**Kick-off: benchtop twin-table screw fastening robot**

Electronics assemblers still drive small screws by hand. We want a benchtop robot with two tables, so that the operator loads one while the machine works on the other. We plan 300 a year, at a mid-range price. We are a small machine builder working mainly in aluminium. There is no money for moulds or casting patterns, and our fitters use hand tools.

**Work**
- M2 cross-recess pan-head screws in steel, stainless steel or brass, tightened with up to 0.3 N m at 1,000 rpm.
- 10 kg on each table. Screws anywhere in a field 130 mm wide and 240 mm deep, with heads 20 to 120 mm above the table.
- The robot must also carry other tools, up to 5 kg.
- Speed 600 mm/s level and 300 mm/s vertical. Return to a taught point within 0.1 mm.
- Two shifts a day in a dry, ordinary workshop.

**Room and supplies**
- At most 1,200 mm wide with the operator's display, 700 mm deep, and 1,100 mm high with cables. At most 70 kg.
- 230 V, 500 W, and air at 0.5 to 0.6 MPa.

**Screw supply**
Customers already know one bought presenter: 118 mm wide, 183 mm long and 130 mm high. Its pick-up point lies 24 mm behind the front face and 69 mm above its feet. It must lift out for cleaning and go back without new teaching.

**Safety**
- Emergency stop to ISO 13850.
- A power cut must not let the tool drop.
- No slot beside a moving part wider than 8 mm.

# The design

**What the work asks**

A table with its fixture weighs about 11 kg. For the cross slide with a 5 kg tool I allow 13 kg. The hard cases are 600 mm/s with these masses, a slide that runs into its end stop, and a tool that hangs far in front of its guides.

**Who moves: tables or gantry**

1. *Fixed gantry, moving tables.* A gantry that travels over fixed tables would carry about 26 kg (columns 5, X unit 11, Z unit 5, tool 5), against 11 kg for a table. It would also sweep over the side being loaded. A jointed arm behind the tables would need at least √(227.5² + 240²) = 331 mm of reach to the far corner of a field, and we would have to buy our most costly piece whole. So X and Z ride on a fixed beam, and each table has its own Y slide.

2. *Strokes.* The tables stand at x = ±162.5 with the presenter between them. X travels 500, so the bit reaches 250 − 162.5 = 87.5 outboard of a table's middle. Inboard, the tool plate's 31 half-width clears the presenter's 59 down to x = 90, which is 72.5 from the table's middle. Y travels 300, and Z 130.

3. *Width follows from X.* Half the stroke, 4 to the buffer, half the carriage (96) and the buffer (10) make 360, so base and beam are 720 wide. The columns stand outside, 772 over both.

**Driving 600 mm/s without a gearbox**

4. *Belts on X and Y.* A screw of 10 lead would have to turn at 3,600 rpm, where a stepper has little torque left. A 24-tooth pulley on 3 mm pitch moves 72 mm a turn, so 500 rpm is enough.
   - Y: 1.2 N m / 11.46 mm = 105 N at most. The rated 65 N gives 65 / 11 = 5.9 m/s² before friction.
   - X: a 2 N m motor, rated 105 N, gives 105 / 13 = 8 m/s².
   - A bridge with an outboard bearing takes part of the belt's pull off the motor shaft.

5. *Ball screw on Z.* On a belt, 6 kg of lift would need 59 N × 11.46 mm = 0.68 N m just to stand still. On a 10 mm lead it needs 0.09 N m. The screw still back-drives, so the motor has a 1 N m power-off brake. The motor is folded behind the slide, on a 1:1 belt, to save height.

6. *End stops.* 13 kg at 600 mm/s is 2.3 J. A 500 N/mm polyurethane buffer takes it in 3 mm, at about 1.5 kN.

**Guides and frame**

7. *One size 15 rail under each table.* 98 N at the saddle's far edge, 86.5 from the rail, makes 8.5 N m, shared by two blocks. The saddle wraps round a fixed cover, and the carriage's wings pass through a slot that narrows to 7.9 mm.

8. *Two rails on the beam, 48 apart.* The bit hangs 166 in front of them. A 5 kg tool there makes 8.1 N m, a pair of 170 N on the rails. The beam's 4 mm top and bottom walls alone give I = 1.9 × 10⁶ mm⁴, so 127 N at mid-span bends it by 0.01 mm.
   - The X carriage comes out through a slot above the beam cover and one below it. With necks of the plate's full 8, these slots would be about 11 wide, 3 too many. So the necks are 4 thick, and the beam's lips and the cover's edges stand 7.6 apart, corner to corner.
   - A 5 kg tool pulls on each neck with 8.1 / 0.094 = 86 N, 5 off, and hangs 25 N on it, 19 off: 0.9 N m. A neck 90 wide has I = 480 mm⁴ and bends by 0.00013 rad over 5 mm. The bit, 132 in front, sinks by 0.02 mm at most.
   - The Z motor's cover reaches down to 7 above the beam. Ending just below the motor, it would leave 9.

**Holding and driving an M2 screw**

9. *Vacuum.* A magnetic bit drops brass and most stainless screws. At 0.8 bar the nozzle's 4.2 mm pocket can pull with 0.08 × 13.9 = 1.1 N, far more than an M2 screw weighs. An acetal ring that floats seals the bit without guiding it. A 2.6 mm guide in the nozzle leads the 2.5 mm bit into the recess.

10. *Separate nozzle and driver slides on one miniature rail.* The nozzle yields 10 mm against two springs when it lands. The bit waits 12 behind the tip, so 2 remain at full float, clear of the 1.5 deep pocket. A 10 mm air cylinder presses the bit down with 39 N at 0.5 MPa. Z follows the thread at 0.4 × 1,000 / 60 = 6.7 mm/s, and the cylinder yields to small differences.

11. *Presenter cradle.* Two stop screws set the pick-up point under the bit lengthwise, two set screws on one side crosswise. All four stay set when the presenter comes out; only the other side's are loosened.

**Making 300 a year**

- *Long pieces with a constant section* (columns, beam, side members, front panel, slide housings and covers): our own 6063-T6 profiles. Simple dies replace much milling. Rail seats are milled afterwards.
- *Carriages, blocks, clamps and head pieces:* milled 6061-T6, with dowels where a joint must repeat.
- *Flat and folded pieces:* laser-cut 5052 where light, 6061-T6 for the deck, steel for tray, rear panel, flags and brackets.
- *Nozzle set:* turned brass, stainless steel and acetal.
- *Bought:* rails, ball screw, bearings, belts, motors, screwdriver (0.55 N m peak), presenter, display, pneumatics, drives and supplies.

**Getting power and air to a moving head**

Z motor leads, driver cable and three tubes climb the left column and run through a chain of 48 radius. The driver cable and tubes then arch from glands in the Z lid, with slack for the whole Z stroke. X leads go down the right column. The electrics hang under a tray, plugs down, so they lie open once the floor is off. The stop button's two contacts feed a safety relay with manual reset. It cuts the drive and screwdriver supplies, the feed valve and the brake's current.

**Assembly order**

1. Dowel and screw side members to cross members; add the feet.
2. Build each Y housing with rail, motor and belt. Close the belt in its clamp on the bench.
3. Fit deck, cradle, presenter, tables and covers, then the front panel.
4. Fit the left column, the beam with its drive, the right column and the beam cover.
5. Mount the Z unit. Run its carriage down and up before tightening the ball nut.
6. Fit head, driver and nozzle. The bit lines the nozzle up before its screws are tightened.
7. Fit chain, display, rear panel, tray and floor. Test earth and stop, then home and teach.

**Check against the brief**

| Target | Verdict |
|---|---|
| Width 1,200 | to be worked out with the guards: 1,034 with display without them, the air supply hose not counted |
| Depth 700 | to be worked out with the guards: about 625 with regulator and hoses without them |
| Height 1,100 | to be worked out with the guards and the screw's brake: about 955 at the cable arch without them |
| 70 kg | to be tested: estimate 57, perhaps 63, without guards and the screw's brake |
| Field 130 × 240 | met: 145 × 264 about the table's middle |
| Heads 20 to 120 high | met: nozzle tip from 14 to 144 above the saddle |
| 10 kg and 5 kg | to be tested for sag under overhung loads; rated drive forces are 65 N for 11 kg on Y, 105 N for 13 kg on X, and 250 N on Z against 59 |
| 600 and 300 mm/s | 600 met: 500 rpm on the belts; 300 to be tested: Z needs 1,800 rpm |
| 0.3 N m, 1,000 rpm | met by the driver's rating: 0.55 N m peak, 1,000 rpm |
| Within 0.1 mm | to be tested; one encoder count is 72 / 4,000 = 0.018 mm on X and Y |
| Two shifts | life of guides, belts, ball screw and chain cables to be worked out, then tested |
| 500 W | not shown: supply outputs sum to 500 W, so with losses full load exceeds it; the real loads must be added up, and the drives' current limited if they go over |
| Air 0.5 to 0.6 MPa | feed met: 33 N at 0.5 MPa lifts about 6 N of driver and slide; 39 to 47 N plus that weight on an M2 recess, and the vacuum, to be tested |
| Presenter returns to place | to be tested |
| ISO 13850 stop | performance level to be worked out, stopping to be tested |
| No drop at power cut | met while the Z belt holds: brake 1 N m against 0.09 |
| Slots of 8 mm | missed: 9 between the tool plate and the Z housing's front, and 13 between the plate and the driver and nozzle slides; strips on the plate, behind and in front, must close both. Drawn under 8: 7.9 at the tables, 7.6 along the beam cover, 7 between the beam and the Z motor's cover; the profiles' tolerances have to be worked out |
| Mid-range price | not costed: pieces, profile dies and bought parts to be priced for 300 a year |

Weak spots, all still open:
- The brake sits on the motor, so a broken Z belt would let the lift sink. A power-off brake must act on the ball screw itself, and set as soon as screw and motor no longer turn together; its room and height have to be worked out.
- Only the controller keeps Z from driving the nozzle into the presenter: 29 of stroke remain below the pick-up point, and the nozzle yields 10. A switch on the float must stop Z.
- Tables and head are unguarded. The robot must come with fixed screens and, before each table, a door that unlocks only once that table stands still and the head is off its side, and holds both so while it is open; safety distances, size, weight and price have to be worked out.
- Covers, block wipers and bearing shields are the only seals; whether they keep workshop dust out has to be tested.

Open points, not yet in the model that follows:
- Guarding, the screw's own brake, the float's switch and the strips on the tool plate: no release without them.

design.py (build123d, millimetres) builds the pieces and their assembly, and ends with product, the parts list, where each made piece names the folder of its shop programs. Its other words: bodies: what moves as one, the first standing still; joins: how the copies of a body hold; joints: a tree, each at 0 in the pose drawn; stops: copies that meet at the end of a range; loops: pins that close a linkage; couples: gears, screws, belts and cables; springs: their two ends; cables: drawn only; order: each copy with the way it comes from, and how far; show: about six seconds of the product at work; yearly: how many are made in a year; spec: the ratings, loads, sizes and flows of such a product; drives: what moves each axis; tools: tool points with their payload. Part 1 of 5:

FILE: design.py
"""Benchtop screw fastening robot: a fixed gantry with X and Z slides, two Y tables and a vacuum-pickup screwdriver."""
import math
from functools import cache

from build123d import *


UP, DOWN, LEFT, RIGHT, FRONT, BACK = (0, 0, 1), (0, 0, -1), (-1, 0, 0), (1, 0, 0), (0, -1, 0), (0, 1, 0)
SIDES = (-1, 1)
CUT = Mode.SUBTRACT


def seats(way, points):
    """Places on the face of a tapped piece; their z points out of it, toward the screw's head."""
    return [Location(Plane(p, z_dir=way)) for p in points]


def within(frames, places):
    """The places, repeated in each of the frames."""
    return [frame * place for frame in frames for place in places]


def frame(origin, x, z):
    return Location(Plane(origin, x_dir=x, z_dir=z))


# Metric screws: coarse pitch, clearance hole, counterbore, socket size
PITCH = {3: 0.5, 4: 0.7, 5: 0.8, 6: 1, 8: 1.25}
CLEARANCE = {3: 3.4, 4: 4.5, 5: 5.5, 6: 6.6}
COUNTERBORE = {3: 6, 4: 8, 5: 10, 6: 11}
SOCKET = {3: 2.5, 4: 3, 5: 4, 6: 5}
CLINCH_NUT = {3: (4.2, 6.3, 1.5), 4: (5.4, 7.9, 2)}  # self-clinching nuts: hole, outside, height
LEAD_IN, JIG_SPARE, EDGE_BREAK = 0.5, 0.2, 0.25
DOWEL_D, DOWEL_L, DOWEL_PRESS, DOWEL_PLAY = 4, 12, 0.02, 0.05  # a dowel is pressed into one piece and slips into the other

# Strokes, and where the slides stand
X_STROKE, Y_STROKE, Z_STROKE = 500, 300, 130
X_END, Y_END, Z_OVERRUN = X_STROKE / 2 + 4, Y_STROKE / 2 + 3, 4  # at the buffers, behind which every slide has 8 mm of free way
FEED_STROKE, FLOAT_STROKE = 12, 10
X_NOW, Y_NOW = 2, -148

# Base; y = 0 at the crease of the slope
HALF_W, FOOT_H, DECK_Z, DECK_T = 360, 20, 153, 6
INNER_X, SIDE_FRONT, SIDE_BACK, REAR_Y = 331, 22, 497, 512
SLOT_X, SLOT_W, SLOT_LIP = 342.5, 6, 2
SIDE_INNER_WALL, SIDE_OUTER_WALL, BAND_T, BAND_Z = 4, 3, 10, (45, 120)
PORT_X = 346
FLOOR_T, FLOOR_FRONT, LIP_T, LEDGE_X, LEDGE_Z = 1.5, -7, 4, 316, 26.5
CROSS_Y, CROSS_T, CROSS_BOTTOM, CROSS_SCREW_Z = (130, 260, 385), 12, 90, (100, 133)
UNDER_DECK = DECK_Z - DECK_T
NOSE_Y, NOSE_TOP, NOSE_BOTTOM, FACE_Y, COVE_Z, COVE_R, PANEL_T = -47, 131, 105, -28, 97, 22, 3
SLOPE = math.degrees(math.atan2(DECK_Z - NOSE_TOP, -NOSE_Y))
END_PLATE_T = 3
PANEL_HALF = HALF_W - END_PLATE_T
BUTTON_X, STOP_X, BUTTON_D, STOP_D, LAMP_D = (-158, 158, 204, 250), 298, 19, 22, 16
FACE_PARTS_Z, SOCKET_X, BUZZER_X, ROCKER_X = 50, -245, 177, 245
ROCKER_HOLE, SOCKET_HOLE, SOCKET_PITCH = (28, 22), (20.5, 11.4), 25  # rear-mount cut-out for a D-sub of shell size E
SOCKET_POCKET, SOCKET_WALL = (35, 15), 1.5  # thins the wall so that the plug goes right home
LAMP_X, LAMP_Y = 310, 48
REAR_T = 2
FAN_X, FAN_Z, FAN_PITCH, FAN_T = -40, 86, 71.5, 25  # 80 mm fan
INLET_X, INLET_Z, INLET_HOLE = 70, 70, (29, 33)  # IEC C14 inlet
REGULATOR_X, REGULATOR_Z = -300, 92
GLAND_X, GLAND_Z, DECK_GLAND = (-200, 270), 70, (30, 465)
GLAND_HOLE, GLAND_H = 12.4, 22  # M12 x 1.5
CABLE_WINDOW_Y, LOWER_WINDOW_Z, UPPER_WINDOW_Z, GROMMET_T = (449, 490), (58, 106), (522, 570), 1
TRAY_HALF, TRAY_Y, TRAY_T, TRAY_LIP = 314, (70, 412), 2, 16
TRAY_Z = CROSS_BOTTOM - TRAY_T


def on_slope(x):
    return Pos(x, NOSE_Y / 2, (DECK_Z + NOSE_TOP) / 2) * Rot(SLOPE, 0, 0)


def on_face(x):
    return frame((x, FACE_Y, FACE_PARTS_Z), RIGHT, FRONT)


def on_rear(x, z):
    return frame((x, SIDE_BACK + REAR_T, z), LEFT, BACK)


def cross_seats(side):
    return seats((side, 0, 0), [(side * INNER_X, 0, z) for z in CROSS_SCREW_Z])


def cross_dowel(side):
    return seats((side, 0, 0), [(side * INNER_X, 0, BAND_Z[1])])


def column_seats(side):
    return seats((side, 0, 0), [(side * HALF_W, y, z) for y in (397, 470) for z in BAND_Z])


def column_dowels(side):
    return seats((side, 0, 0), [(side * HALF_W, COLUMN_WEB_Y, z) for z in BAND_Z])


def corner_seats(side):
    return seats(FRONT, [(side * PORT_X, SIDE_FRONT, z) for z in BAND_Z])


def rear_seats(side):
    return seats(BACK, [(side * PORT_X, SIDE_BACK, z) for z in BAND_Z])


def floor_seats(side):
    return seats(DOWN, [(side * 322, y, FOOT_H + FLOOR_T) for y in range(55, 470, 135)])


def bond_seat(side):
    return [frame((side * INNER_X, 62, 95), DOWN, (-side, 0, 0))]


def foot_seats(side):
    return seats(DOWN, [(side * PORT_X, y, FOOT_H) for y in (75, 440)])


def panel_seats(side):
    return seats((side, 0, 0), [(side * PANEL_HALF, y, z) for y, z in ((-41, 112), (-22, 27), (14, 147))])


def plate_seats(side):
    return seats((side, 0, 0), [(side * PANEL_HALF, SIDE_FRONT / 2, z) for z in (65, 100)])


def both(pattern):
    return [seat for side in SIDES for seat in pattern(side)]


CROSS_MEMBERS = [Pos(0, y, 0) for y in CROSS_Y]
TRAY_SEATS = seats(DOWN, [(side * 307, 0, CROSS_BOTTOM) for side in SIDES])
DECK_BOND = [frame((-30, 440, UNDER_DECK), RIGHT, DOWN)]
FLOOR_LIP_SEATS = seats(DOWN, [(x, -1, FOOT_H + FLOOR_T) for x in (-200, 0, 200)])
LAMPS = [Pos(side * LAMP_X, LAMP_Y, DECK_Z) for side in SIDES]
SOCKET_SEATS = seats(UP, [(side * SOCKET_PITCH / 2, 0, -SOCKET_WALL) for side in SIDES])
FAN_SEATS = seats(UP, [(a * FAN_PITCH / 2, b * FAN_PITCH / 2, -REAR_T) for a in SIDES for b in SIDES])
INLET_SEATS = seats(UP, [(side * 19, 0, 0) for side in SIDES])
REGULATOR_SEATS = seats(UP, [(side * 27, 22, 0) for side in SIDES])

# Guides: rail (width, height, hole pitch, screw, grip), block (width, height, gap, length, steel length, hole pitch, thread depth)
RAIL_15, BLOCK_15 = (15, 15, 60, 4, 9.7), (34, 28, 4.3, 61.4, 39.4, 26, 5)  # HGR15, HGH15CA
RAIL_12, BLOCK_12 = (12, 8, 25, 3, 3.5), (27, 13, 3, 45.4, 32.4, 20, 3.5)  # MGN12, MGN12H
X_RAIL_L, Y_RAIL_L, Z_RAIL_L, FLOAT_RAIL_L = 716, 444, 276, 145
BLOCK_GRIP = 3.6
BUFFER_D, BUFFER_H = 12, 10  # 500 N/mm: a loaded slide at full speed, 2.3 J, squeezes one by 3 mm


def rail_seats(rail, length):
    count = int((length - 12) // rail[2]) + 1
    return seats(UP, [((k - (count - 1) / 2) * rail[2], 0, 0) for k in range(count)])


def block_seats(block):
    return seats(UP, [(a * block[5] / 2, b * block[5] / 2, block[1]) for a in SIDES for b in SIDES])


# Belt drive, the same on X and both Y axes: origin on the motor's axis, x toward the idler, z up from the floor it stands on
DRIVE_FLOOR_T = 6
MOTOR_SIDE, MOTOR_PITCH, MOTOR_PILOT, MOTOR_FLANGE, SHAFT_D, SHAFT_L, SHAFT_FLAT = 57, 47.14, 38.1, 5, 8, 40, 3.5  # NEMA 23
Y_MOTOR_L, X_MOTOR_L, Z_MOTOR_L, MOTOR_LEAD_Z = 76, 96, 105, -30
PULLEY_TEETH, BELT_PITCH, BELT_W, BELT_T, TOOTH_H = 24, 3, 15, 1.2, 1.2  # HTD 3M
TRAVEL_PER_TURN = PULLEY_TEETH * BELT_PITCH
PULLEY_R, PULLEY_FLANGE_R, HUB_R, HUB_Z, GRUB_Z, BELT_Z = 11.08, 14, 9, 1.5, 5, 18
PULLEY_BOTTOM, PULLEY_TOP = BELT_Z - 9.5, BELT_Z + 9.5
BRIDGE_X, BRIDGE_HALF, BRIDGE_Z, BRIDGE_GRIP = (-28, -16), 12, (28, SHAFT_L - DRIVE_FLOOR_T), 25
OUTBOARD_D, OUTBOARD_W = 16, 5  # 688
IDLER_BLOCK_T, IDLER_BLOCK_X, IDLER_TAIL_Y, LUG_X = 7, (-32, 9), (-12, 6), (-46, -36)
TAIL_MID = sum(IDLER_TAIL_Y) / 2
AXLE_D, AXLE_STUB_D, AXLE_HEAD_D, AXLE_HEAD_T, AXLE_PRESS = 5, 8, 10, 1.2, 0.03
IDLER_BEARING_Z = (PULLEY_BOTTOM, PULLEY_TOP - 8)
CLIP_Z = IDLER_BEARING_Z[1] + 5.1
CLAMP_HALF, CLAMP_FOOT, CLAMP_STEP, CLAMP_PLATE_T, CLAMP_PLATE_TOP = 18.5, 3, (7, 15.5), 3, 35
TOOTH_SQUEEZE, BELT_EDGES = 0.2, (BELT_Z - BELT_W / 2, BELT_Z + BELT_W / 2)
CLAMP_FACE, CLAMP_SLOT = PULLEY_R + BELT_T, (BELT_EDGES[0] - 0.5, BELT_EDGES[1] + 0.5)
GROOVES, GROOVE_W, GROOVE_FLOOR = [(k + 0.5) * BELT_PITCH for k in range(-6, 6)], 2, PULLEY_R - TOOTH_H + TOOTH_SQUEEZE
FLAG_T, FLAG_Z, SWITCH_X, SWITCH_H, SWITCH_LEAD_X, LEAD_HOLE_D = 1, (10, 25), 37, 14, 86, 10
MOTOR_SEATS = seats(DOWN, [(a * MOTOR_PITCH / 2, b * MOTOR_PITCH / 2, -DRIVE_FLOOR_T) for a in SIDES for b in SIDES])
BRIDGE_SEATS = seats(UP, [(sum(BRIDGE_X) / 2, side * 6.5, 0) for side in SIDES])
IDLER_SEATS = seats(UP, [(-22, TAIL_MID + side * 4, 0) for side in SIDES])
LUG_SEATS = seats(UP, [(sum(LUG_X) / 2, TAIL_MID + side * 5.5, 0) for side in SIDES])
JACK_SEAT = seats(LEFT, [(LUG_X[0], TAIL_MID, IDLER_BLOCK_T / 2)])
GRUB_SEATS = seats(BACK, [(0, SHAFT_FLAT, GRUB_Z)]) + seats(LEFT, [(-SHAFT_D / 2, 0, GRUB_Z)])
CLAMP_PLATE_SEATS = seats(BACK, [(side * 2 * BELT_PITCH, CLAMP_FACE, z) for z in (6.5, 30) for side in SIDES])
FLAG_SEATS = seats(FRONT, [(x, 0, 20.5) for x in (3, 13)])
SWITCH = Pos(SWITCH_X, -FLAG_T / 2, 0)
SWITCH_SEATS = seats(UP, [(x, 0, 0) for x in (9, 17)])


def clamp_seats(height):
    return seats(UP, [(side * 13, CLAMP_FACE / 2, height) for side in SIDES])


# Y slides: origin on the deck, in the middle of the cover
SLIDE_X, SLIDE_Y = 162.5, 263
SLIDES = [Pos(side * SLIDE_X, SLIDE_Y, DECK_Z) for side in SIDES]
Y_COVER_HALF_W, Y_COVER_HALF_L, Y_COVER_TOP, Y_SKIRT_Z, Y_CAP_T = 57.5, 241, 27, 15, 2
Y_HOUSING_HALF_W, Y_HOUSING_HALF_L, Y_FLOOR_Z, Y_WALL = 46, 222, -31, 3
Y_RAIL_X, Y_RAIL_Z, Y_BELT_X, Y_MOTOR_Y, Y_CENTRES = -19, -23, 17, 193, 398
Y_WINDOW_HALF_W, Y_WINDOW_HALF_L = Y_HOUSING_HALF_W + 1, Y_HOUSING_HALF_L + 1
Y_HOUSING_BOTTOM = Y_FLOOR_Z - DRIVE_FLOOR_T
END_BLOCK_Y, END_BLOCK_H, END_BLOCK_GRIP = 225, 16, 10
Y_CARRIAGE_Z, CARRIAGE_T, Y_CARRIAGE_HALF_L = Y_RAIL_Z + BLOCK_15[1], 8, END_BLOCK_Y - BUFFER_H - Y_END
WING_T, WING_GAP, Y_LIP_X = 6, 0.8, 48  # the slot between housing and cover stays under 8 mm, too narrow for a finger
WING_TOP = Y_CARRIAGE_Z + WING_T
SADDLE_HALF_W, SADDLE_HALF_L, SADDLE_TOP, SADDLE_T, SADDLE_LEG, SADDLE_EDGE = 67.5, 47.5, 36, 5, 9, 16
SADDLE_THREADS = [(a * x, b * y) for x, y in ((16, 21), (29, 13), (4.5, 13)) for a in SIDES for b in SIDES]
SADDLE_DOWELS, SADDLE_GRIP = [(side * 16, 0) for side in SIDES], 19.5
SADDLE_PAD, SADDLE_PAD_T = (72, 56), 2.5  # lengthens the threads
Y_RAIL = frame((Y_RAIL_X, 0, Y_RAIL_Z), BACK, UP)
Y_BLOCKS = [Y_RAIL * Pos(side * 31, 0, 0) for side in SIDES]
Y_DRIVE = frame((Y_BELT_X, Y_MOTOR_Y, Y_FLOOR_Z), FRONT, UP)
Y_CLAMP, Y_CLAMP_H = frame((Y_BELT_X, -6, Y_FLOOR_Z), FRONT, UP), Y_CARRIAGE_Z - Y_FLOOR_Z
TABLES = [slide * Pos(0, Y_NOW, 0) for slide in SLIDES]
Y_ENDS = [Rot(0, 0, 0), Rot(0, 0, 180)]
Y_HOUSING_SCREW_X = 38  # the belt's clamp plate passes inside their heads
Y_HOUSING_SEATS = seats(UP, [(side * Y_HOUSING_SCREW_X, 0, Y_HOUSING_BOTTOM) for side in SIDES])
Y_HOUSING_DOWEL = seats(UP, [(0, 0, Y_HOUSING_BOTTOM)])
Y_CROSSINGS = [Pos(0, y - SLIDE_Y, 0) for y in CROSS_Y]
Y_DOWEL_SLOT = (0, CROSS_Y[0] - SLIDE_Y, DOWEL_D + DOWEL_PLAY, DOWEL_D + 2, DOWEL_D / 2)
DECK_SEATS = seats(UP, [(a * SLIDE_X + b * 52.5, 0, UNDER_DECK) for a in SIDES for b in SIDES])
END_BLOCK_SEATS = seats(UP, [(side * 28, -230, 0) for side in SIDES])
CAP_LOW_SEATS = seats(FRONT, [(side * 42.5, -Y_COVER_HALF_L, 6.5) for side in SIDES])
CAP_HIGH_SEATS = seats(FRONT, [(side * 53.5, -Y_COVER_HALF_L, 23.5) for side in SIDES])
Y_BUFFER_SEAT = seats(BACK, [(0, -END_BLOCK_Y, 9.5)])
SADDLE_LEG_X = SADDLE_HALF_W - SADDLE_LEG / 2
SADDLE_SEATS = seats(UP, [(a * SADDLE_LEG_X, b * 28.5, WING_TOP) for a in SIDES for b in SIDES])
WING_DOWELS = seats(UP, [(side * SADDLE_LEG_X, 0, WING_TOP) for side in SIDES])

# Columns, and the beam: its origin lies midway between the rail seats
COLUMN_W, COLUMN_Y, COLUMN_TOP, COLUMN_CAP_T, COLUMN_LINES = 26, (373, 503), 596, 2, (394, 481)
COLUMN_WALL, COLUMN_WEB_Y = 5, 416
OUTER_X = HALF_W + COLUMN_W
BEAM_Y, BEAM_Z, BEAM_HALF_H, BEAM_LIP, BEAM_BACK, BEAM_WALL = 411, 546, 47, -31.2, 87, 4
BEAM = Pos(0, BEAM_Y, BEAM_Z)
X_RAIL_Z, CHANNEL_DEPTH, SEAT_WALL, X_MOTOR_X = 24, 31, 8, 305
BEAM_PORTS = [(y, side * 39) for y in (24, 79) for side in SIDES]
BEAM_TOP_HOLE, MOTOR_WINDOW = (-340, -310, 38, 73), (66, 62)
BEAM_PLAIN_HOLE, BEAM_PLAIN_D = (210, 12), 6
BEAM_COVER_Z, BEAM_COVER_CROWN, BEAM_COVER_EDGE = (-40, -27, 27, 40), -49, -45
X_CARRIAGE_Y, X_CARRIAGE_HALF_L, X_ARM_HALF_W, X_ARM_Z, X_ARM_T = -BLOCK_15[1], 96, 45, (-47, 47), 12
X_NECK_T, X_NECK_Z = 4, 42  # thin where it passes the beam's lips, so that the slots beside the cover stay under 8 mm
X_COVER_HALF, X_COVER_DEPTH, X_COVER_EAR, THIN_SHEET = 38, 53, 52, 1.5
X_RAILS = [frame((0, 0, side * X_RAIL_Z), RIGHT, FRONT) for side in SIDES]
X_BLOCKS = within(X_RAILS, [Pos(side * 63, 0, 0) for side in SIDES])
X_DRIVE, X_CENTRES = frame((X_MOTOR_X, CHANNEL_DEPTH, 0), LEFT, FRONT), 2 * X_MOTOR_X
X_CLAMP, X_CLAMP_H = frame((0, CHANNEL_DEPTH, 0), LEFT, FRONT), CHANNEL_DEPTH - X_CARRIAGE_Y
CROSS_SLIDE = BEAM * Pos(X_NOW, 0, 0)
X_COVER = frame((X_MOTOR_X, BEAM_BACK, 0), LEFT, BACK)
X_COVER_SEATS = seats(UP, [(a * 47, b * 22, 0) for a in SIDES for b in SIDES])


def beam_seats(side):
    return seats((side, 0, 0), [(side * HALF_W, y, z) for y, z in BEAM_PORTS])


def beam_dowels(side):
    return seats((side, 0, 0), [(side * HALF_W, COLUMN_WEB_Y - BEAM_Y, way * 37) for way in SIDES])


def beam_cover_seats(side):
    return seats(FRONT, [(side * (OUTER_X - 4), COLUMN_Y[0] - BEAM_Y, z) for z in (-14, 16)])


def x_buffer_seat(side):
    return seats((-side, 0, 0), [(side * HALF_W, X_CARRIAGE_Y - CARRIAGE_T / 2, 0)])


COLUMN_CAPS = [Pos(side * (HALF_W + COLUMN_W / 2), sum(COLUMN_Y) / 2, COLUMN_TOP) for side in SIDES]
COLUMN_CAP_SEATS = seats(UP, [(0, side * 61, 0) for side in SIDES])

# Z unit: origin at the foot of the housing's back
Z_BACK_Y, Z_FOOT = 358, 405
Z_ON_BEAM = Pos(0, Z_BACK_Y - BEAM_Y, Z_FOOT - BEAM_Z)
Z_UNIT = CROSS_SLIDE * Z_ON_BEAM
Z_HALF_W, Z_DEPTH, Z_LIP_X, Z_COVER_HALF_W, Z_CROWN_HALF_W, Z_CROWN_Y, Z_COVER_T = 47, 55, 41.5, 35, 20, -62, 2.5
Z_HEIGHT, Z_WALL, Z_BACK_T, Z_BLOCK_HALF_W, Z_BLOCK_T = 345, 4, 6, 41, 20
Z_FOOT_PLATE = (-3, 6)
Z_FOOT_STEP, Z_FOOT_PAD = 16, 22
Z_RAIL_X, Z_RAIL_Y, Z_RAIL_MID, SCREW_X, SCREW_Y = -22.5, -14, 145, 19, -24
SCREW_D, SCREW_LEAD, NUT_D, NUT_FLANGE, NUT_PCD = 12, 10, 24, 10, 32  # 1210 ball screw
NUT_PLAY = 0.5  # lets the ball nut find the screw's line in its bracket
FIXED_BEARING_D, FIXED_BEARING_W, BEARING_SHIM_T = 26, 8, 0.5  # the shim is picked at assembly, so that the motor plate clamps the outer rings
Z_PLATE_Z, Z_CENTRES, Z_BOX_Y, Z_BOX_BOTTOM, Z_TAIL_HALF, Z_TAIL_Y, LID_T = 304, 57, 78, 195, 17, 128, 2
Z_MOTOR_Y = SCREW_Y + math.sqrt(Z_CENTRES ** 2 - SCREW_X ** 2)
Z_PLATE_TOP, Z_TOP_BLOCK = Z_PLATE_Z + DRIVE_FLOOR_T, Z_PLATE_Z - Z_BLOCK_T
Z_CARRIAGE_Y, Z_CARRIAGE_T, Z_EARS, Z_EAR_Y = Z_RAIL_Y - BLOCK_15[1], 10, ((173, 185), (199, 221)), (-64, -Z_DEPTH - 1.5)
Z_CARRIAGE_Z = (Z_FOOT_STEP + BUFFER_H + Z_OVERRUN + Z_STROKE, Z_TOP_BLOCK - BUFFER_H - Z_OVERRUN)
NUT_BRACKET_Z, NUT_BRACKET_HALF_W = (185, 215), 17
Z_RAIL = frame((Z_RAIL_X, Z_RAIL_Y, Z_RAIL_MID), UP, FRONT)
Z_BLOCKS = [frame((Z_RAIL_X, Z_RAIL_Y, 210 + side * 31), UP, FRONT) for side in SIDES]
Z_MOTOR = frame((0, Z_MOTOR_Y, Z_PLATE_TOP), RIGHT, UP)
Z_DRIVE = frame((0, Z_MOTOR_Y, Z_PLATE_TOP), (SCREW_X, SCREW_Y - Z_MOTOR_Y, 0), UP)
HUB_UP = Pos(0, 0, HUB_Z + PULLEY_TOP) * Rot(0, 180, 0)  # keeps the Z belt close to the bearings of motor and screw
SCREW = Pos(SCREW_X, SCREW_Y, 0)
Z_FLAG = frame((SCREW_X - NUT_BRACKET_HALF_W, -Z_BACK_T, NUT_BRACKET_Z[1] - 1), DOWN, FRONT)
Z_SWITCH = frame((SCREW_X - NUT_BRACKET_HALF_W - FLAG_T / 2, -Z_BACK_T, 231), UP, FRONT)
Z_LEAD_HOLE, Z_BOX_WINDOW = (35, 268), (-40, -24, 258, 296)
Z_LEAD_SEAT = seats(BACK, [(Z_LEAD_HOLE[0], 0, Z_LEAD_HOLE[1])])
Z_HOUSING_SEATS = seats(FRONT, [(x, 0, z + BEAM_Z - Z_FOOT) for x in (-8, 34) for z in X_ARM_Z])
Z_HOUSING_DOWELS = seats(FRONT, [(13, 0, z + BEAM_Z - Z_FOOT) for z in X_ARM_Z])
Z_TOP_MID = Z_TOP_BLOCK + Z_BLOCK_T / 2
Z_END_SEATS = seats(BACK, [(x, -Z_BACK_T, z) for left, z in ((3, (Z_FOOT_PLATE[1] + Z_FOOT_PAD) / 2), (-7, Z_TOP_MID)) for x in (left, 35)])
Z_COVER_SEATS = seats(FRONT, [(side * 11, Z_CROWN_Y + Z_COVER_T, z) for z in ((Z_FOOT_PLATE[1] + Z_FOOT_STEP) / 2, Z_TOP_MID) for side in SIDES])
Z_BUFFER_SEATS = [seat for way, z in ((UP, Z_FOOT_STEP), (DOWN, Z_TOP_BLOCK)) for seat in seats(way, [(SCREW_X, Z_CARRIAGE_Y - Z_CARRIAGE_T / 2, z)])]
LID_EAR, LID_GLANDS = (-108, 18, 63), [Pos(-62 - 11 * k, (50, 31)[k % 2], Z_HEIGHT + LID_T) for k in range(4)]
Z_PLATE_SEATS = seats(UP, [(x, y, Z_PLATE_Z) for x, y in ((-32, -27), (0, -30), (32.5, -36.5))])
LID_POST_SEATS = seats(UP, [(side * x, y, Z_PLATE_TOP) for x, y in ((33, -45), (38, 68)) for side in SIDES])
Z_BOX_SEATS = [seat for side in SIDES for seat in seats((side, 0, 0), [(side * (Z_HALF_W - THIN_SHEET), y, Z_PLATE_Z + 3) for y in (12, 56)])]
NUT_SEATS = seats(DOWN, [(SCREW_X + NUT_PCD / 2 * math.cos(t), SCREW_Y + NUT_PCD / 2 * math.sin(t), NUT_BRACKET_Z[0]) for t in map(math.radians, range(45, 360, 90))])
NUT_BRACKET_SEATS = seats(FRONT, [(SCREW_X + side * 12, Z_CARRIAGE_Y, 206) for side in SIDES])

# Head: origin at the foot of the tool plate's front face
TOOL_PLATE_T, TOOL_PLATE_HALF_W, TOOL_TAIL_HALF_W, TOOL_PLATE_Z = 8, 51.5, 31, (153, 219, 241)
HEAD_ON_Z = Pos(0, Z_EAR_Y[0] - TOOL_PLATE_T, 7)
HEAD = Z_UNIT * HEAD_ON_Z
BIT_Y, TIP_Z = -41, -79
BIT_Z = (TIP_Z + FEED_STROKE, 63)  # drawn back, the bit stays clear of the screw through the whole of the nozzle's float
BIT = Pos(0, BIT_Y, 0)
SLIDE_BACK, SLIDE_T = -BLOCK_12[1], 8
SLIDE_FACE, SLIDE_MID = SLIDE_BACK - SLIDE_T, SLIDE_BACK - SLIDE_T / 2
NOZZLE_STOP_Z, STOP_BAR_Z, STOP_SCREW_X, BAR_DEPTH = (1, 10), (66.5, 74.5), 26.5, 12
DRIVER_SLIDE_Z, DRIVER_CLAMP_Z, DRIVER_NOSE_D, DRIVER_D, PINCH_X, SLIT_W = (72, 95, 134), (72, 86), 22, 32, -16.5, 1.5
DRIVER_CLAMP_HALF_W, HORN_GAP = 20, 1
SPRING_X, POST_Z, POST_REACH, POST_D, POST_NECK_D, SPRING_WIRE = 24, (19, 49), 6.5, 5, 3, 0.6
CYLINDER_X, CYLINDER_D, CYLINDER_Z, BRACKET_T, FLOATING_JOINT_L = -24, 12, (220, 228, 305), 2, 28
CYLINDER_NOSE_D, CYLINDER_NUT_H, ROD_NUT_H, CYLINDER_COVER, BRACKET_HALF = 8, 4, 2, 13, 15  # M8 x 1 nose of a 10 mm pen cylinder
SLIDE_LINE = (26.5, 1, 0.4)  # height, width, depth
FOOT_Z, BODY_D, BODY_SPIGOT_D, BODY_Z, PORT_Z, PORT_FLAT = (-29, -21), 15, 12, (-55, -49, -15), -34, 6.5
CAP_D, CAP_Z, NUT_FLATS = 12.5, (-20.5, -11), (12, 5)
BIT_WAY_D, SEAL_D, SEAL_BORE, SEAL_T = 5, 7.8, 4.1, 2.5  # the seal floats 0.5 each way
CHAMBER_D, BIT_D, BIT_TIP_D, NOZZLE_D, NOZZLE_BORE, POCKET_D, NOZZLE_NUT_D, NOZZLE_NUT_Z, NOZZLE_THREAD = 6.5, 4, 2.5, 6, 3.5, 4.2, 14, -60, 10
GUIDE_D, GUIDE_TOP, GUIDE_CONE = 2.6, TIP_Z + 7, 118  # drawn back, the bit leaves the guide open to the air
FILTER_X, FILTER_Y, FILTER_Z, Y_FITTING_Z, Y_BRANCH, TUBE_D, TUBE_GRIP = 28, -28, (179, 243), (117, 155), 6.5, 4, 0.08
FLOAT_RAIL = frame((0, 0, NOZZLE_STOP_Z[1] + FLOAT_RAIL_L / 2), UP, FRONT)
NOZZLE_BLOCK = frame((0, 0, NOZZLE_STOP_Z[1] + BLOCK_12[3] / 2), UP, FRONT)
DRIVER_BLOCK = frame((0, 0, 110), UP, FRONT)
TOOL_PLATE_SEATS = seats(FRONT, [(side * 45, TOOL_PLATE_T, z) for side in SIDES for z in (173, 207)])
TOOL_PLATE_DOWELS = seats(FRONT, [(side * 45, TOOL_PLATE_T, 197) for side in SIDES])
NOZZLE_STOP_SEATS = seats(FRONT, [(side * 9, 0, sum(NOZZLE_STOP_Z) / 2) for side in SIDES])
STOP_BAR_SEATS = seats(FRONT, [(side * 14, 0, sum(STOP_BAR_Z) / 2) for side in SIDES])
STOP_SCREW_SEATS = seats(UP, [(side * STOP_SCREW_X, SLIDE_MID, STOP_BAR_Z[1]) for side in SIDES])
LOW_POST_SEATS = seats(FRONT, [(side * SPRING_X, 0, POST_Z[0]) for side in SIDES])
HIGH_POST_SEATS = seats(BACK, [(side * SPRING_X, SLIDE_BACK, POST_Z[1]) for side in SIDES])
DRIVER_CLAMP_SEATS = seats(BACK, [(side * 9, SLIDE_FACE, sum(DRIVER_CLAMP_Z) / 2) for side in SIDES])
PINCH_SEAT = seats(FRONT, [(PINCH_X, BIT_Y + SLIT_W / 2, sum(DRIVER_CLAMP_Z) / 2)])
ROD_SEAT = seats(UP, [(CYLINDER_X, SLIDE_MID, DRIVER_SLIDE_Z[2])])
ROD_END = DRIVER_SLIDE_Z[2] + FLOATING_JOINT_L - 5
CYLINDER = Pos(CYLINDER_X, SLIDE_MID, 0)
CYLINDER_BRACKET_SEATS = seats(FRONT, [(CYLINDER_X + side * 11, 0, 215) for side in SIDES])
NOZZLE_BRACKET_SEATS = seats(FRONT, [(side * 10, SLIDE_FACE, 9) for side in SIDES])
BODY_GRUB_SEAT = seats(RIGHT, [(BODY_SPIGOT_D / 2, BIT_Y, sum(FOOT_Z) / 2)])
FILTER_SEATS = seats(FRONT, [(FILTER_X + side * 8.5, 0, 179) for side in SIDES])
NOZZLE_ELBOWS = [frame((side * PORT_FLAT, BIT_Y, PORT_Z), (0, -1, 2), (side, 0, 0)) for side in SIDES]
CYLINDER_ELBOWS = [frame((CYLINDER_X + side * CYLINDER_D / 2, SLIDE_MID, z - side * 6), UP, (side, 0, 0)) for side, z in zip(SIDES, CYLINDER_Z[1:])]
ELBOW_REACH, ELBOW_LEG = 11.5, 12

# Drag chain, 15 x 40 inside: its pins run from the fixed end round the bow to the motor plate's tail
CHAIN_Y, CHAIN_H, CHAIN_W, CHAIN_INNER_W, CHAIN_PITCH, CHAIN_R = 465, 20, 50, 40, 20, 48
CHAIN_START, CHAIN_LINKS, CHAIN_FOOT, CHAIN_BRACKET_L, CHAIN_BEND = -272, 39, 24, 33, 30
CHAIN_LOW = BEAM_Z + BEAM_HALF_H + CHAIN_H / 2
CHAIN_HIGH = CHAIN_LOW + 2 * CHAIN_R
CHAIN_FIXED_END, CHAIN_MOVING_END = Pos(CHAIN_START, CHAIN_Y, CHAIN_LOW), Pos(X_NOW + CHAIN_FOOT, CHAIN_Y, CHAIN_HIGH) * Rot(0, 180, 0)


def chain_seats(way):
    return seats(UP, [(way * CHAIN_FOOT, side * 12, -CHAIN_H / 2) for side in SIDES])


CHAIN_FIXED_SEATS, CHAIN_MOVING_SEATS = within([CHAIN_FIXED_END], chain_seats(-1)), within([CHAIN_MOVING_END], chain_seats(1))

# Presenter and its cradle: origin on the deck, under the presenter's front face
CRADLE = Pos(0, 221, DECK_Z)
CRADLE_HALF_W, CRADLE_BASE_T, CRADLE_TOP, CRADLE_FRONT_T, CRADLE_SIDE_T, CRADLE_L = 67, 10, 38, 8, 7.5, 184
CRADLE_SET = -2  # two stop screws set the pick-up point under the bit, and keep it when the presenter is taken out
PRESENTER_HALF_W, PRESENTER_L, PRESENTER_STEP, PRESENTER_TOP, PICKUP_Y = 59, 183, (64, 76), 140, 24
CRADLE_SIDE_X = CRADLE_HALF_W - CRADLE_SIDE_T / 2
CRADLE_SIDES = [Pos(side * CRADLE_SIDE_X, 0, 0) for side in SIDES]
CRADLE_SEATS = seats(UP, [(side * 40, 0, UNDER_DECK) for side in SIDES])
CRADLE_FRONT_SEAT = seats(FRONT, [(0, CRADLE_SET, 24)])
CRADLE_SIDE_SEATS = seats(DOWN, [(0, y, CRADLE_BASE_T) for y in (30, 150)])
CRADLE_GRUBS, CRADLE_HOLE_Z = [(y, 28) for y in (45, 135)], 30.5
CRADLE_STOPS = seats(FRONT, [(side * 43, 0, CRADLE_HOLE_Z) for side in SIDES])

# Touch screen: origin in the middle of the housing's back
SCREEN_W, SCREEN_H, SCREEN_D, SCREEN_WAIST, VESA = 260, 198, 46, 3, 75
SCREEN_X, SCREEN_Y, SCREEN_Z = OUTER_X + 2 + SCREEN_W / 2, 410, 497
SCREEN = frame((SCREEN_X, SCREEN_Y, SCREEN_Z), RIGHT, FRONT)
SCREEN_SEATS = seats(DOWN, [(a * VESA / 2, b * VESA / 2, 0) for a in SIDES for b in SIDES])  # VESA 75
SCREEN_BRACKET_SEATS = seats(RIGHT, [(OUTER_X, y, SCREEN_Z + side * 36) for y in (440, 476) for side in SIDES])
SCREEN_BRACKET_T = 5


def hung(x, y):
    return frame((x, y, TRAY_Z), LEFT, DOWN)


# Units under the tray: (length, width, height), and where they hang
DRIVE_SIZE, MAIN_SUPPLY_SIZE, CONTROL_SUPPLY_SIZE, PRESENTER_SUPPLY_SIZE = (100, 75, 34), (215, 115, 30), (99, 97, 30), (62, 51, 28)
PACK_SIZE, RELAY_SIZE, TERMINAL_SIZE, MANIFOLD_SIZE, EJECTOR_SIZE = (120, 70, 36), (76, 70, 23), (56, 26, 18), (60, 50, 16), (70, 22, 26)
EAR_T = 2
DRIVES = [hung(x, 343) * Rot(0, 0, 90) for x in (-262, 160, 245, -180)]
MAIN_SUPPLY, CONTROL_SUPPLY, PRESENTER_SUPPLY, PACK, RELAY, TERMINAL, MANIFOLD, EJECTOR = (
    hung(x, y) for x, y in ((-12, 345), (150, 215), (160, 112), (-180, 220), (262, 220), (265, 150), (-262, 112), (-160, 112)))
TRAY_UNITS = [*((place, DRIVE_SIZE) for place in DRIVES), (MAIN_SUPPLY, MAIN_SUPPLY_SIZE), (CONTROL_SUPPLY, CONTROL_SUPPLY_SIZE), (PRESENTER_SUPPLY, PRESENTER_SUPPLY_SIZE),
              (PACK, PACK_SIZE), (RELAY, RELAY_SIZE), (TERMINAL, TERMINAL_SIZE), (MANIFOLD, MANIFOLD_SIZE), (EJECTOR, EJECTOR_SIZE)]
EARTH_SEATS = [hung(265, 100), frame((110, SIDE_BACK, 32), UP, FRONT), frame((215, -12.5, FOOT_H + FLOOR_T + LIP_T), RIGHT, UP),
               frame((230, 75, FOOT_H + FLOOR_T), LEFT, UP)]  # tray, rear panel, front panel and floor
EARTH_WALLS, LUG_T = (TRAY_T, REAR_T, FLOOR_T + LIP_T, FLOOR_T), 0.8
BOND_SEATS = both(bond_seat) + DECK_BOND


def ear_seats(size):
    return seats(UP, [(side * (size[0] / 2 + 5), 0, 0) for side in SIDES])


UNIT_SEATS = [place * seat for place, size in TRAY_UNITS for seat in ear_seats(size)]

# Controller board and the places of its sockets
BOARD_L, BOARD_W, BOARD_T, STANDOFF_D, STANDOFF_H = 180, 120, 1.6, 4.2, 8
BOARD = frame((-5, 185, CROSS_BOTTOM - STANDOFF_H), RIGHT, DOWN)
BOARD_SEATS = seats(UP, [(x, side * 55, 0) for x in (-85, 0, 85) for side in SIDES])
SOCKETS = {"Z drive": (-71, 53), "Y1 drive": (-54, 53), "Z home": (-36, 53), "Y1 home": (-20, 53),
           "Y2 home": (20, 53), "X home": (36, 53), "Y2 drive": (54, 53), "X drive": (71, 53),
           "left lamp": (-70, -53), "pendant": (-48, -53), "left start": (-22, -53), "right start": (14, -53), "buzzer": (26, -53),
           "reset": (38, -53), "pause": (50, -53), "stop": (62, -53), "right lamp": (74, -53),
           "brake": (-83, 38), "screwdriver": (-83, 22), "fan": (-83, 6), "feed valve": (-83, -7), "vacuum valve": (-83, -20), "vacuum switch": (-83, -35),
           "supply": (83, 34), "relay": (83, 12), "presenter": (83, -10), "screen": (83, -32)}


# ---------------------------------------------------------------- features

def outline(points):
    """A closed wire through corners (u, v), or (u, v, radius) where the corner is rounded."""
    corners = []
    for before, here, after in zip([points[-1], *points[:-1]], points, [*points[1:], points[0]]):
        p = Vector(*here[:2])
        if len(here) < 3 or not here[2]:
            corners.append([p])
            continue
        a, b = (Vector(*before[:2]) - p).normalized(), (Vector(*after[:2]) - p).normalized()
        half = math.acos(a.dot(b)) / 2
        reach = here[2] / math.tan(half)
        corners.append([p + a * reach, p + (a + b).normalized() * (here[2] / math.sin(half) - here[2]), p + b * reach])
    edges = []
    for corner, following in zip(corners, corners[1:] + corners[:1]):
        if len(corner) == 3:
            edges.append(Edge.make_three_point_arc(*corner))
        if (following[0] - corner[-1]).length > 1e-6:
            edges.append(Edge.make_line(corner[-1], following[0]))
    return Wire(edges)


def rect(u0, u1, v0, v1, r=0):
    return [(u0, v0, r), (u1, v0, r), (u1, v1, r), (u0, v1, r)]


def about(u, v, length, width, r=0):
    return rect(u - length / 2, u + length / 2, v - width / 2, v + width / 2, r)


def hexagon(across_flats):
    return [(across_flats / math.sqrt(3) * math.cos(t), across_flats / math.sqrt(3) * math.sin(t)) for t in map(math.radians, range(0, 360, 60))]


def flipped(points, u=1, v=1):
    return [(u * p[0], v * p[1], *p[2:]) for p in points]


def symmetric(half, u=-1, v=1):
    """A whole outline from one half of it."""
    return half + flipped(half, u, v)[::-1]


def prism(axis, start, end, points, *voids, at=Location(), mode=Mode.ADD):
    """Sketches an outline with its voids and extrudes it along X (sketched in y, z), Y (in x, z) or Z (in x, y)."""
    plane, way = {"X": (Plane.YZ, Vector(RIGHT)), "Y": (Plane.XZ, Vector(BACK)), "Z": (Plane.XY, Vector(UP))}[axis]
    sketch = Face(outline(points), [outline(void) for void in voids]).moved(at * Pos(way * start) * plane.location)
    extrude(sketch, amount=end - start, dir=(at * Pos(way)).position - at.position, mode=mode)


def slab(x0, x1, y0, y1, z0, z1, r=0, **how):
    prism("Z", z0, z1, rect(x0, x1, y0, y1, r), **how)


def spun(profile, places=(Location(),), mode=Mode.ADD):
    """Revolves a profile (radius, z) about the z axis of each place."""
    body = Solid.revolve(Face(outline(profile)).moved(Plane.XZ.location), 360, Axis.Z)
    add([body.moved(place) for place in places], mode=mode)


def rod(d, z0, z1, places=(Location(),), mode=Mode.ADD):
    spun(rect(0, d / 2, z0, z1), places, mode)


def drilled(places, d, z0, z1):
    rod(d, z0, z1, places, CUT)


def tapped(places, d, depth, through=False):
    """A thread below each seat; a blind one ends in its core hole."""
    core, bottom = (d - PITCH[d]) / 2, -depth - 2 * PITCH[d]
    end = [(0, -depth)] if through else [(core, -depth), (core, bottom), (0, bottom - core * math.tan(math.radians(20)))]
    spun([(0, 0), (d / 2, 0), (d / 2, -depth), *end], places, CUT)


def passed(places, d, grip, sunk=0):
    """A clearance hole above each seat, counterbored if the head is sunk."""
    head = [(COUNTERBORE[d] / 2, grip), (COUNTERBORE[d] / 2, grip + sunk)] if sunk else []
    spun([(0, 0), (CLEARANCE[d] / 2, 0), (CLEARANCE[d] / 2, grip), *head, (0, grip + sunk)], places, CUT)


def countersunk(places, d, grip):
    """A clearance hole for an ISO 10642 head."""
    r, head = CLEARANCE[d] / 2, 1.12 * d
    spun([(0, 0), (r, 0), (r, grip - head + r), (head, grip), (0, grip)], places, CUT)


def bored(places, d, depth, lead=LEAD_IN):
    """A fitting bore below each seat, with a lead-in."""
    spun([(0, 0), (d / 2 + lead, 0), (d / 2, -lead), (d / 2, -depth), (0, -depth)], places, CUT)


def dowelled(places, d, depth, spare=1):
    """A blind reamed hole below each seat; the drill goes deeper by the spare."""
    core, bottom = d / 2 - 0.1, -depth - spare
    spun([(0, 0), (d / 2 + LEAD_IN, 0), (d / 2, -LEAD_IN), (d / 2, -depth), (core, -depth), (core, bottom), (0, bottom - core * math.tan(math.radians(20)))], places, CUT)


def dowel_sockets(places, depth, spare=1):
    """The blind holes that slip over the dowels of another piece."""
    dowelled(over(places), DOWEL_D + DOWEL_PLAY, depth, spare)


def over(places):
    """The same seats as the other piece sees them."""
    return [place * Rot(180, 0, 0) for place in places]


def seen_from(origin, places):
    return within([origin.inverse()], places)


def angle(long, high, t):
    """The section of a sheet folded once, at an inside radius of one thickness."""
    return [(0, 0, 2 * t), (long, 0), (long, t), (t, t, t), (t, high), (0, high)]


def channel(u0, u1, v, high, t):
    """The section of a sheet with both edges folded from v toward v + high."""
    s = math.copysign(t, high)
    return [(u0, v + high), (u0, v, 2 * t), (u1, v, 2 * t), (u1, v + high), (u1 - t, v + high), (u1 - t, v + s, t), (u0 + t, v + s, t), (u0 + t, v + high)]


def d_shape(wide, high):
    """A D-sub's outline, with its sides at 10 degrees."""
    r, slant = 2, math.radians(10)
    top = wide / 2 - r + r / math.tan(math.pi / 4 - slant / 2)
    return symmetric([(top - high * math.tan(slant), -high / 2, r), (top, high / 2, r)])


def motor_mount(place):
    tapped(within([place], MOTOR_SEATS), 4, DRIVE_FLOOR_T, through=True)
    bored([place * Pos(0, 0, -DRIVE_FLOOR_T) * Rot(180, 0, 0)], MOTOR_PILOT + 0.1, 2)
    drilled([place], 2 * PULLEY_FLANGE_R + 2, -DRIVE_FLOOR_T, 0)


def belt_drive_holes(place, centres):
    motor_mount(place)
    tapped(within([place], BRIDGE_SEATS) + within([place * Pos(centres, 0, 0)], IDLER_SEATS), 4, DRIVE_FLOOR_T, through=True)
    tapped(within([place * Pos(centres, 0, 0)], LUG_SEATS) + within([place * SWITCH], SWITCH_SEATS), 3, DRIVE_FLOOR_T, through=True)
    drilled([place * Pos(SWITCH_LEAD_X, 0, 0)], LEAD_HOLE_D, -DRIVE_FLOOR_T, 0)


# ---------------------------------------------------------------- base

def side_section(side):
    neck, room, floor = SLOT_W / 2, 5.5, FOOT_H + FLOOR_T
    skin = [(LEDGE_X, floor), (INNER_X, floor), (INNER_X, FOOT_H), (HALF_W, FOOT_H, 1), (HALF_W, DECK_Z, 1),
            (SLOT_X + neck, DECK_Z), (SLOT_X + neck, DECK_Z - SLOT_LIP), (SLOT_X + room, DECK_Z - SLOT_LIP), (SLOT_X + room, DECK_Z - 7),
            (SLOT_X - room, DECK_Z - 7), (SLOT_X - room, DECK_Z - SLOT_LIP), (SLOT_X - neck, DECK_Z - SLOT_LIP), (SLOT_X - neck, DECK_Z),
            (INNER_X, DECK_Z, 0.5), (INNER_X, UNDER_DECK), (INNER_X - 7, UNDER_DECK), (INNER_X - 7, UNDER_DECK - 4), (INNER_X, UNDER_DECK - 4, 1),
            (INNER_X, LEDGE_Z, 1), (LEDGE_X, LEDGE_Z)]
    levels = [FOOT_H + BAND_T, *(z + way * BAND_T / 2 for z in BAND_Z for way in SIDES), DECK_Z - 10]
    cells = [rect(INNER_X + SIDE_INNER_WALL, HALF_W - SIDE_OUTER_WALL, z0, z1, 1.5) for z0, z1 in zip(levels[::2], levels[1::2])]
    return [flipped(points, side) for points in (skin, *cells)]


SIDE_WINDOW = about(sum(CABLE_WINDOW_Y) / 2, sum(LOWER_WINDOW_Z) / 2, 44, 51, 7)  # clears the lip of the column's grommet


def make_side_member(side):
    with BuildPart() as part:
        prism("Y", SIDE_FRONT, SIDE_BACK, *side_section(side))
        prism("X", side * INNER_X, side * HALF_W, SIDE_WINDOW, mode=CUT)
        passed(within(CROSS_MEMBERS, cross_seats(side)), 6, SIDE_INNER_WALL, HALF_W - INNER_X - SIDE_INNER_WALL)
        tapped(column_seats(side), 6, 13)
        dowelled(column_dowels(side), 5 - DOWEL_PRESS, 9)
        tapped(corner_seats(side) + rear_seats(side), 5, 12)
        tapped(floor_seats(side), 4, LEDGE_Z - FOOT_H - FLOOR_T, through=True)
        tapped(bond_seat(side), 4, SIDE_INNER_WALL, through=True)
        dowel_sockets(within(CROSS_MEMBERS, cross_dowel(side)), 7, JIG_SPARE)
        tapped(foot_seats(side), 8, BAND_T, through=True)
    return part.part


def make_left_side_member():
    return make_side_member(-1)


def make_right_side_member():
    return make_side_member(1)


def make_cross_member():
    """Carries both Y housings in its notches, the deck on its top edge and the tray under it."""
    notch, inside, outside = DECK_Z + Y_HOUSING_BOTTOM, SLIDE_X - Y_WINDOW_HALF_W, SLIDE_X + Y_WINDOW_HALF_W
    slides = [Pos(side * SLIDE_X, 0, DECK_Z) for side in SIDES]
    with BuildPart() as part:
        prism("Y", -CROSS_T / 2, CROSS_T / 2, symmetric([(INNER_X, CROSS_BOTTOM), (INNER_X, UNDER_DECK - 6), (INNER_X - 9, UNDER_DECK - 6, 4), (INNER_X - 9, UNDER_DECK),
                                                        (outside, UNDER_DECK), (outside, notch, 4), (inside, notch, 4), (inside, UNDER_DECK)]))
        tapped(both(cross_seats), 6, 14)
        tapped(DECK_SEATS + TRAY_SEATS, 4, 9.5)
        tapped(CRADLE_SEATS + within(slides, Y_HOUSING_SEATS), 5, 11.5)
        dowelled(both(cross_dowel) + within(slides, Y_HOUSING_DOWEL), DOWEL_D - DOWEL_PRESS, 7, JIG_SPARE)
    return part.part


def make_deck():
    with BuildPart() as part:
        prism("Z", UNDER_DECK, DECK_Z, rect(0.3 - INNER_X, INNER_X - 0.3, SIDE_FRONT + 0.3, SIDE_BACK - 0.3),
              *(about(side * SLIDE_X, SLIDE_Y, 2 * Y_WINDOW_HALF_W, 2 * Y_WINDOW_HALF_L, 3) for side in SIDES))
        countersunk(within(CROSS_MEMBERS, DECK_SEATS), 4, DECK_T)
        passed(within(CROSS_MEMBERS[1:], CRADLE_SEATS), 5, DECK_T)
        tapped(within(SLIDES, within(Y_ENDS, END_BLOCK_SEATS)) + DECK_BOND, 4, DECK_T, through=True)
        drilled(LAMPS, LAMP_D + 0.2, -DECK_T, 0)
        drilled([Pos(*DECK_GLAND, DECK_Z)], 12, -DECK_T, 0)  # M12 x 1.5
    return part.part


def panel_face(inset=0):
    """The front of the base, from the deck's edge over slope, nose and cove."""
    return [(SIDE_FRONT, DECK_Z - inset), (inset * 0.22, DECK_Z - inset, 5 - inset), (NOSE_Y + inset, NOSE_TOP - inset * 0.64, 5 - inset),
            (NOSE_Y + inset, NOSE_BOTTOM + inset * 0.66, 4 - inset), (FACE_Y + inset, COVE_Z + inset * 0.66, COVE_R + inset)]

def panel_section():
    floor, wall = FOOT_H + FLOOR_T, panel_face(PANEL_T)
    return [[*panel_face(), (FACE_Y, FOOT_H, 2), (FLOOR_FRONT, FOOT_H), (FLOOR_FRONT, floor), (4, floor), (4, floor + LIP_T), (-18, floor + LIP_T, 1), (-18, 31, 3), (FACE_Y + PANEL_T, 31, 1),
             (*wall[4][:2], 18), (-37, 104, 1), (-37, 116, 3), (wall[3][0], 116, 1), wall[2], wall[1],
             (10, wall[0][1], 1), (10, 143, 3), (18, 143, 3), (18, wall[0][1], 1), wall[0]]]


def make_front_panel():
    with BuildPart() as part:
        prism("X", -PANEL_HALF, PANEL_HALF, *panel_section())
        drilled([on_slope(x) for x in BUTTON_X], BUTTON_D + 0.2, -PANEL_T - 1, 0)
        drilled([on_slope(STOP_X)], STOP_D + 0.3, -PANEL_T - 1, 0)
        drilled([on_face(BUZZER_X)], LAMP_D + 0.2, -PANEL_T, 0)
        prism("Z", -PANEL_T, 0, about(0, 0, *ROCKER_HOLE, 1.5), at=on_face(ROCKER_X), mode=CUT)
        prism("Z", -PANEL_T, 0, d_shape(*SOCKET_HOLE), at=on_face(SOCKET_X), mode=CUT)
        prism("Z", -PANEL_T, -SOCKET_WALL, about(0, 0, *SOCKET_POCKET, 4.5), at=on_face(SOCKET_X), mode=CUT)
        passed(within([on_face(SOCKET_X)], SOCKET_SEATS), 3, SOCKET_WALL)
        tapped(both(panel_seats), 4, 9)
        tapped(FLOOR_LIP_SEATS, 4, LIP_T, through=True)
        tapped(EARTH_SEATS[2:3], 4, EARTH_WALLS[2], through=True)
    return part.part


def make_end_plate():
    """Ties the front panel to a corner block."""
    with BuildPart() as part:
        prism("X", 0, END_PLATE_T, [*panel_face(0.3), (FACE_Y + 0.3, FOOT_H + FLOOR_T, 2), (SIDE_FRONT, FOOT_H + FLOOR_T)])
        passed(seen_from(Pos(PANEL_HALF, 0, 0), panel_seats(1) + plate_seats(1)), 4, END_PLATE_T)
    return part.part


def make_corner_block():
    """The same at both corners."""
    origin, half = Pos(PORT_X, 0, 0), PANEL_HALF - PORT_X
    with BuildPart() as part:
        prism("X", -half, half, rect(0, SIDE_FRONT, BAND_Z[0] - 10, BAND_Z[1] + 10))
        passed(seen_from(origin, corner_seats(1)), 5, 15, SIDE_FRONT - 15)
        tapped(seen_from(origin, plate_seats(1)) + seen_from(origin.inverse(), plate_seats(-1)), 4, 8.5)
    return part.part


def make_rear_panel():
    fan = on_rear(FAN_X, FAN_Z)
    with BuildPart() as part:
        prism("X", 0.5 - HALF_W, HALF_W - 0.5, [(v, u, *r) for u, v, *r in channel(FOOT_H, DECK_Z, SIDE_BACK, REAR_Y - SIDE_BACK, REAR_T)])
        passed(both(rear_seats), 5, REAR_T)
        for y in range(-32, 33, 8):
            prism("Z", -REAR_T, 0, about(0, y, 2 * round(math.sqrt(38 ** 2 - y * y)), 5, 2.5), at=fan, mode=CUT)
        passed(within([fan], FAN_SEATS), 4, REAR_T)
        prism("Z", -REAR_T, 0, about(0, 0, *INLET_HOLE, 2), at=on_rear(INLET_X, INLET_Z), mode=CUT)
        drilled(within([on_rear(INLET_X, INLET_Z)], INLET_SEATS), CLINCH_NUT[3][0], -REAR_T, 0)
        drilled(within([on_rear(REGULATOR_X, REGULATOR_Z)], REGULATOR_SEATS), CLINCH_NUT[4][0], -REAR_T, 0)
        tapped(EARTH_SEATS[1:2], 4, REAR_T, through=True)
        drilled([on_rear(x, GLAND_Z) for x in GLAND_X], GLAND_HOLE, -REAR_T, 0)
    return part.part


def make_floor():
    """Cooling air comes in by the slots at the front."""
    with BuildPart() as part:
        prism("Z", FOOT_H, FOOT_H + FLOOR_T, rect(0.5 - INNER_X, INNER_X - 0.5, FLOOR_FRONT + 0.5, SIDE_BACK - 0.5, 2), *(about(x, 38, 5, 44, 2.5) for x in range(-240, 241, 20)))
        passed(both(floor_seats) + FLOOR_LIP_SEATS + over(EARTH_SEATS[3:]), 4, FLOOR_T)
    return part.part


def make_tray():
    """Electrics and valves hang under it, so that every plug and screw lies open once the floor is off."""
    with BuildPart() as part:
        prism("X", -TRAY_HALF, TRAY_HALF, channel(*TRAY_Y, CROSS_BOTTOM, -TRAY_LIP, TRAY_T))
        passed(within(CROSS_MEMBERS, TRAY_SEATS), 4, TRAY_T)
        drilled(UNIT_SEATS, CLINCH_NUT[4][0], -TRAY_T, 0)
        tapped(EARTH_SEATS[:1], 4, TRAY_T, through=True)
        drilled(within([BOARD], BOARD_SEATS), STANDOFF_D, -STANDOFF_H, TRAY_T - STANDOFF_H)
    return part.part


def make_controller_board():
    with BuildPart() as part:
        prism("Z", 0, BOARD_T, about(0, 0, BOARD_L, BOARD_W))
        drilled(BOARD_SEATS, 3.2, 0, BOARD_T)
    return part.part


# ---------------------------------------------------------------- belt drive

def make_pulley_bridge():
    """Holds the outboard bearing, which takes two thirds of the belt's pull off the motor. It centres itself on the shaft before its screws are tightened."""
    (back, front), (under, top), w = BRIDGE_X, BRIDGE_Z, BRIDGE_HALF
    with BuildPart() as part:
        slab(back, front, -w, w, 0, under)
        prism("Z", under, top, symmetric([(back, w), (w, w, w - 1)], 1, -1))
        bored([Pos(0, 0, top)], OUTBOARD_D - 0.01, OUTBOARD_W)
        drilled([Location()], OUTBOARD_D - 2.5, under, top)
        passed(BRIDGE_SEATS, 4, BRIDGE_GRIP, top - BRIDGE_GRIP)
    return part.part


def make_idler_block():
    """Its tail is narrow, and lets the belt clamp pass."""
    (tail, nose), (far, near) = IDLER_BLOCK_X, IDLER_TAIL_Y
    with BuildPart() as part:
        prism("Z", 0, IDLER_BLOCK_T, [(tail, far, 2), (nose, far, 2), (nose, nose, 2), (-nose, nose, 1), (-nose, near, 2), (tail, near, 2)],
              *(about(seat.position.X, seat.position.Y, 10.5, CLEARANCE[4], CLEARANCE[4] / 2) for seat in IDLER_SEATS))
        drilled([Location()], AXLE_HEAD_D + 3, 0, AXLE_HEAD_T)
        bored(over([Pos(0, 0, AXLE_HEAD_T)]), AXLE_STUB_D, IDLER_BLOCK_T - AXLE_HEAD_T, 0.3)
    return part.part


def axle_profile():
    head, stub, journal, top = AXLE_HEAD_D / 2, (AXLE_STUB_D + AXLE_PRESS) / 2, AXLE_D / 2, CLIP_Z + 2.4
    return [(head, 0.1), (head, AXLE_HEAD_T), (stub, AXLE_HEAD_T), (stub, PULLEY_BOTTOM - 1), (stub - 0.4, PULLEY_BOTTOM), (journal, PULLEY_BOTTOM), (journal, top - 0.4), (journal - 0.4, top)]


def make_idler_axle():
    """Pressed in from below; its head is shut in between block and floor."""
    profile = axle_profile()
    with BuildPart() as part:
        spun([(0, profile[0][1]), *profile, (0, profile[-1][1])])
        spun(rect(2, AXLE_D, CLIP_Z, CLIP_Z + 0.75), mode=CUT)  # DIN 6799 size 4
    return part.part


def make_tension_lug():
    with BuildPart() as part:
        slab(*LUG_X, *IDLER_TAIL_Y, 0, IDLER_BLOCK_T, 1)
        passed(LUG_SEATS, 3, IDLER_BLOCK_T)
        tapped(JACK_SEAT, 4, LUG_X[1] - LUG_X[0], through=True)
    return part.part


def make_belt_clamp(height):
    """Its grooves take six teeth of each belt end, and squeeze them when the plate seats on the land at either edge; the home switch passes under the step."""
    (wall, step), (low, high) = CLAMP_STEP, CLAMP_SLOT
    with BuildPart() as part:
        prism("X", -CLAMP_HALF, CLAMP_HALF, [(0, step), (wall, step), (wall, CLAMP_FOOT), (CLAMP_FACE, CLAMP_FOOT), (CLAMP_FACE, low), (PULLEY_R, low),
                                             (PULLEY_R, high), (CLAMP_FACE, high), (CLAMP_FACE, height), (0, height)])
        for x in GROOVES:
            prism("Y", GROOVE_FLOOR, CLAMP_FACE, about(x, BELT_Z, GROOVE_W, BELT_W + GROOVE_W, GROOVE_W / 2), mode=CUT)
        tapped(clamp_seats(height), 4, 7.5)
        tapped(CLAMP_PLATE_SEATS, 3, CLAMP_FACE, through=True)
        tapped(FLAG_SEATS, 3, 6)
    return part.part


def make_y_belt_clamp():
    return make_belt_clamp(Y_CLAMP_H)


def make_x_belt_clamp():
    return make_belt_clamp(X_CLAMP_H)


def make_clamp_plate():
    with BuildPart() as part:
        prism("Y", CLAMP_FACE, CLAMP_FACE + CLAMP_PLATE_T, rect(-CLAMP_HALF, CLAMP_HALF, CLAMP_FOOT - 0.5, CLAMP_PLATE_TOP, 1))
        countersunk(CLAMP_PLATE_SEATS, 3, CLAMP_PLATE_T)
    return part.part
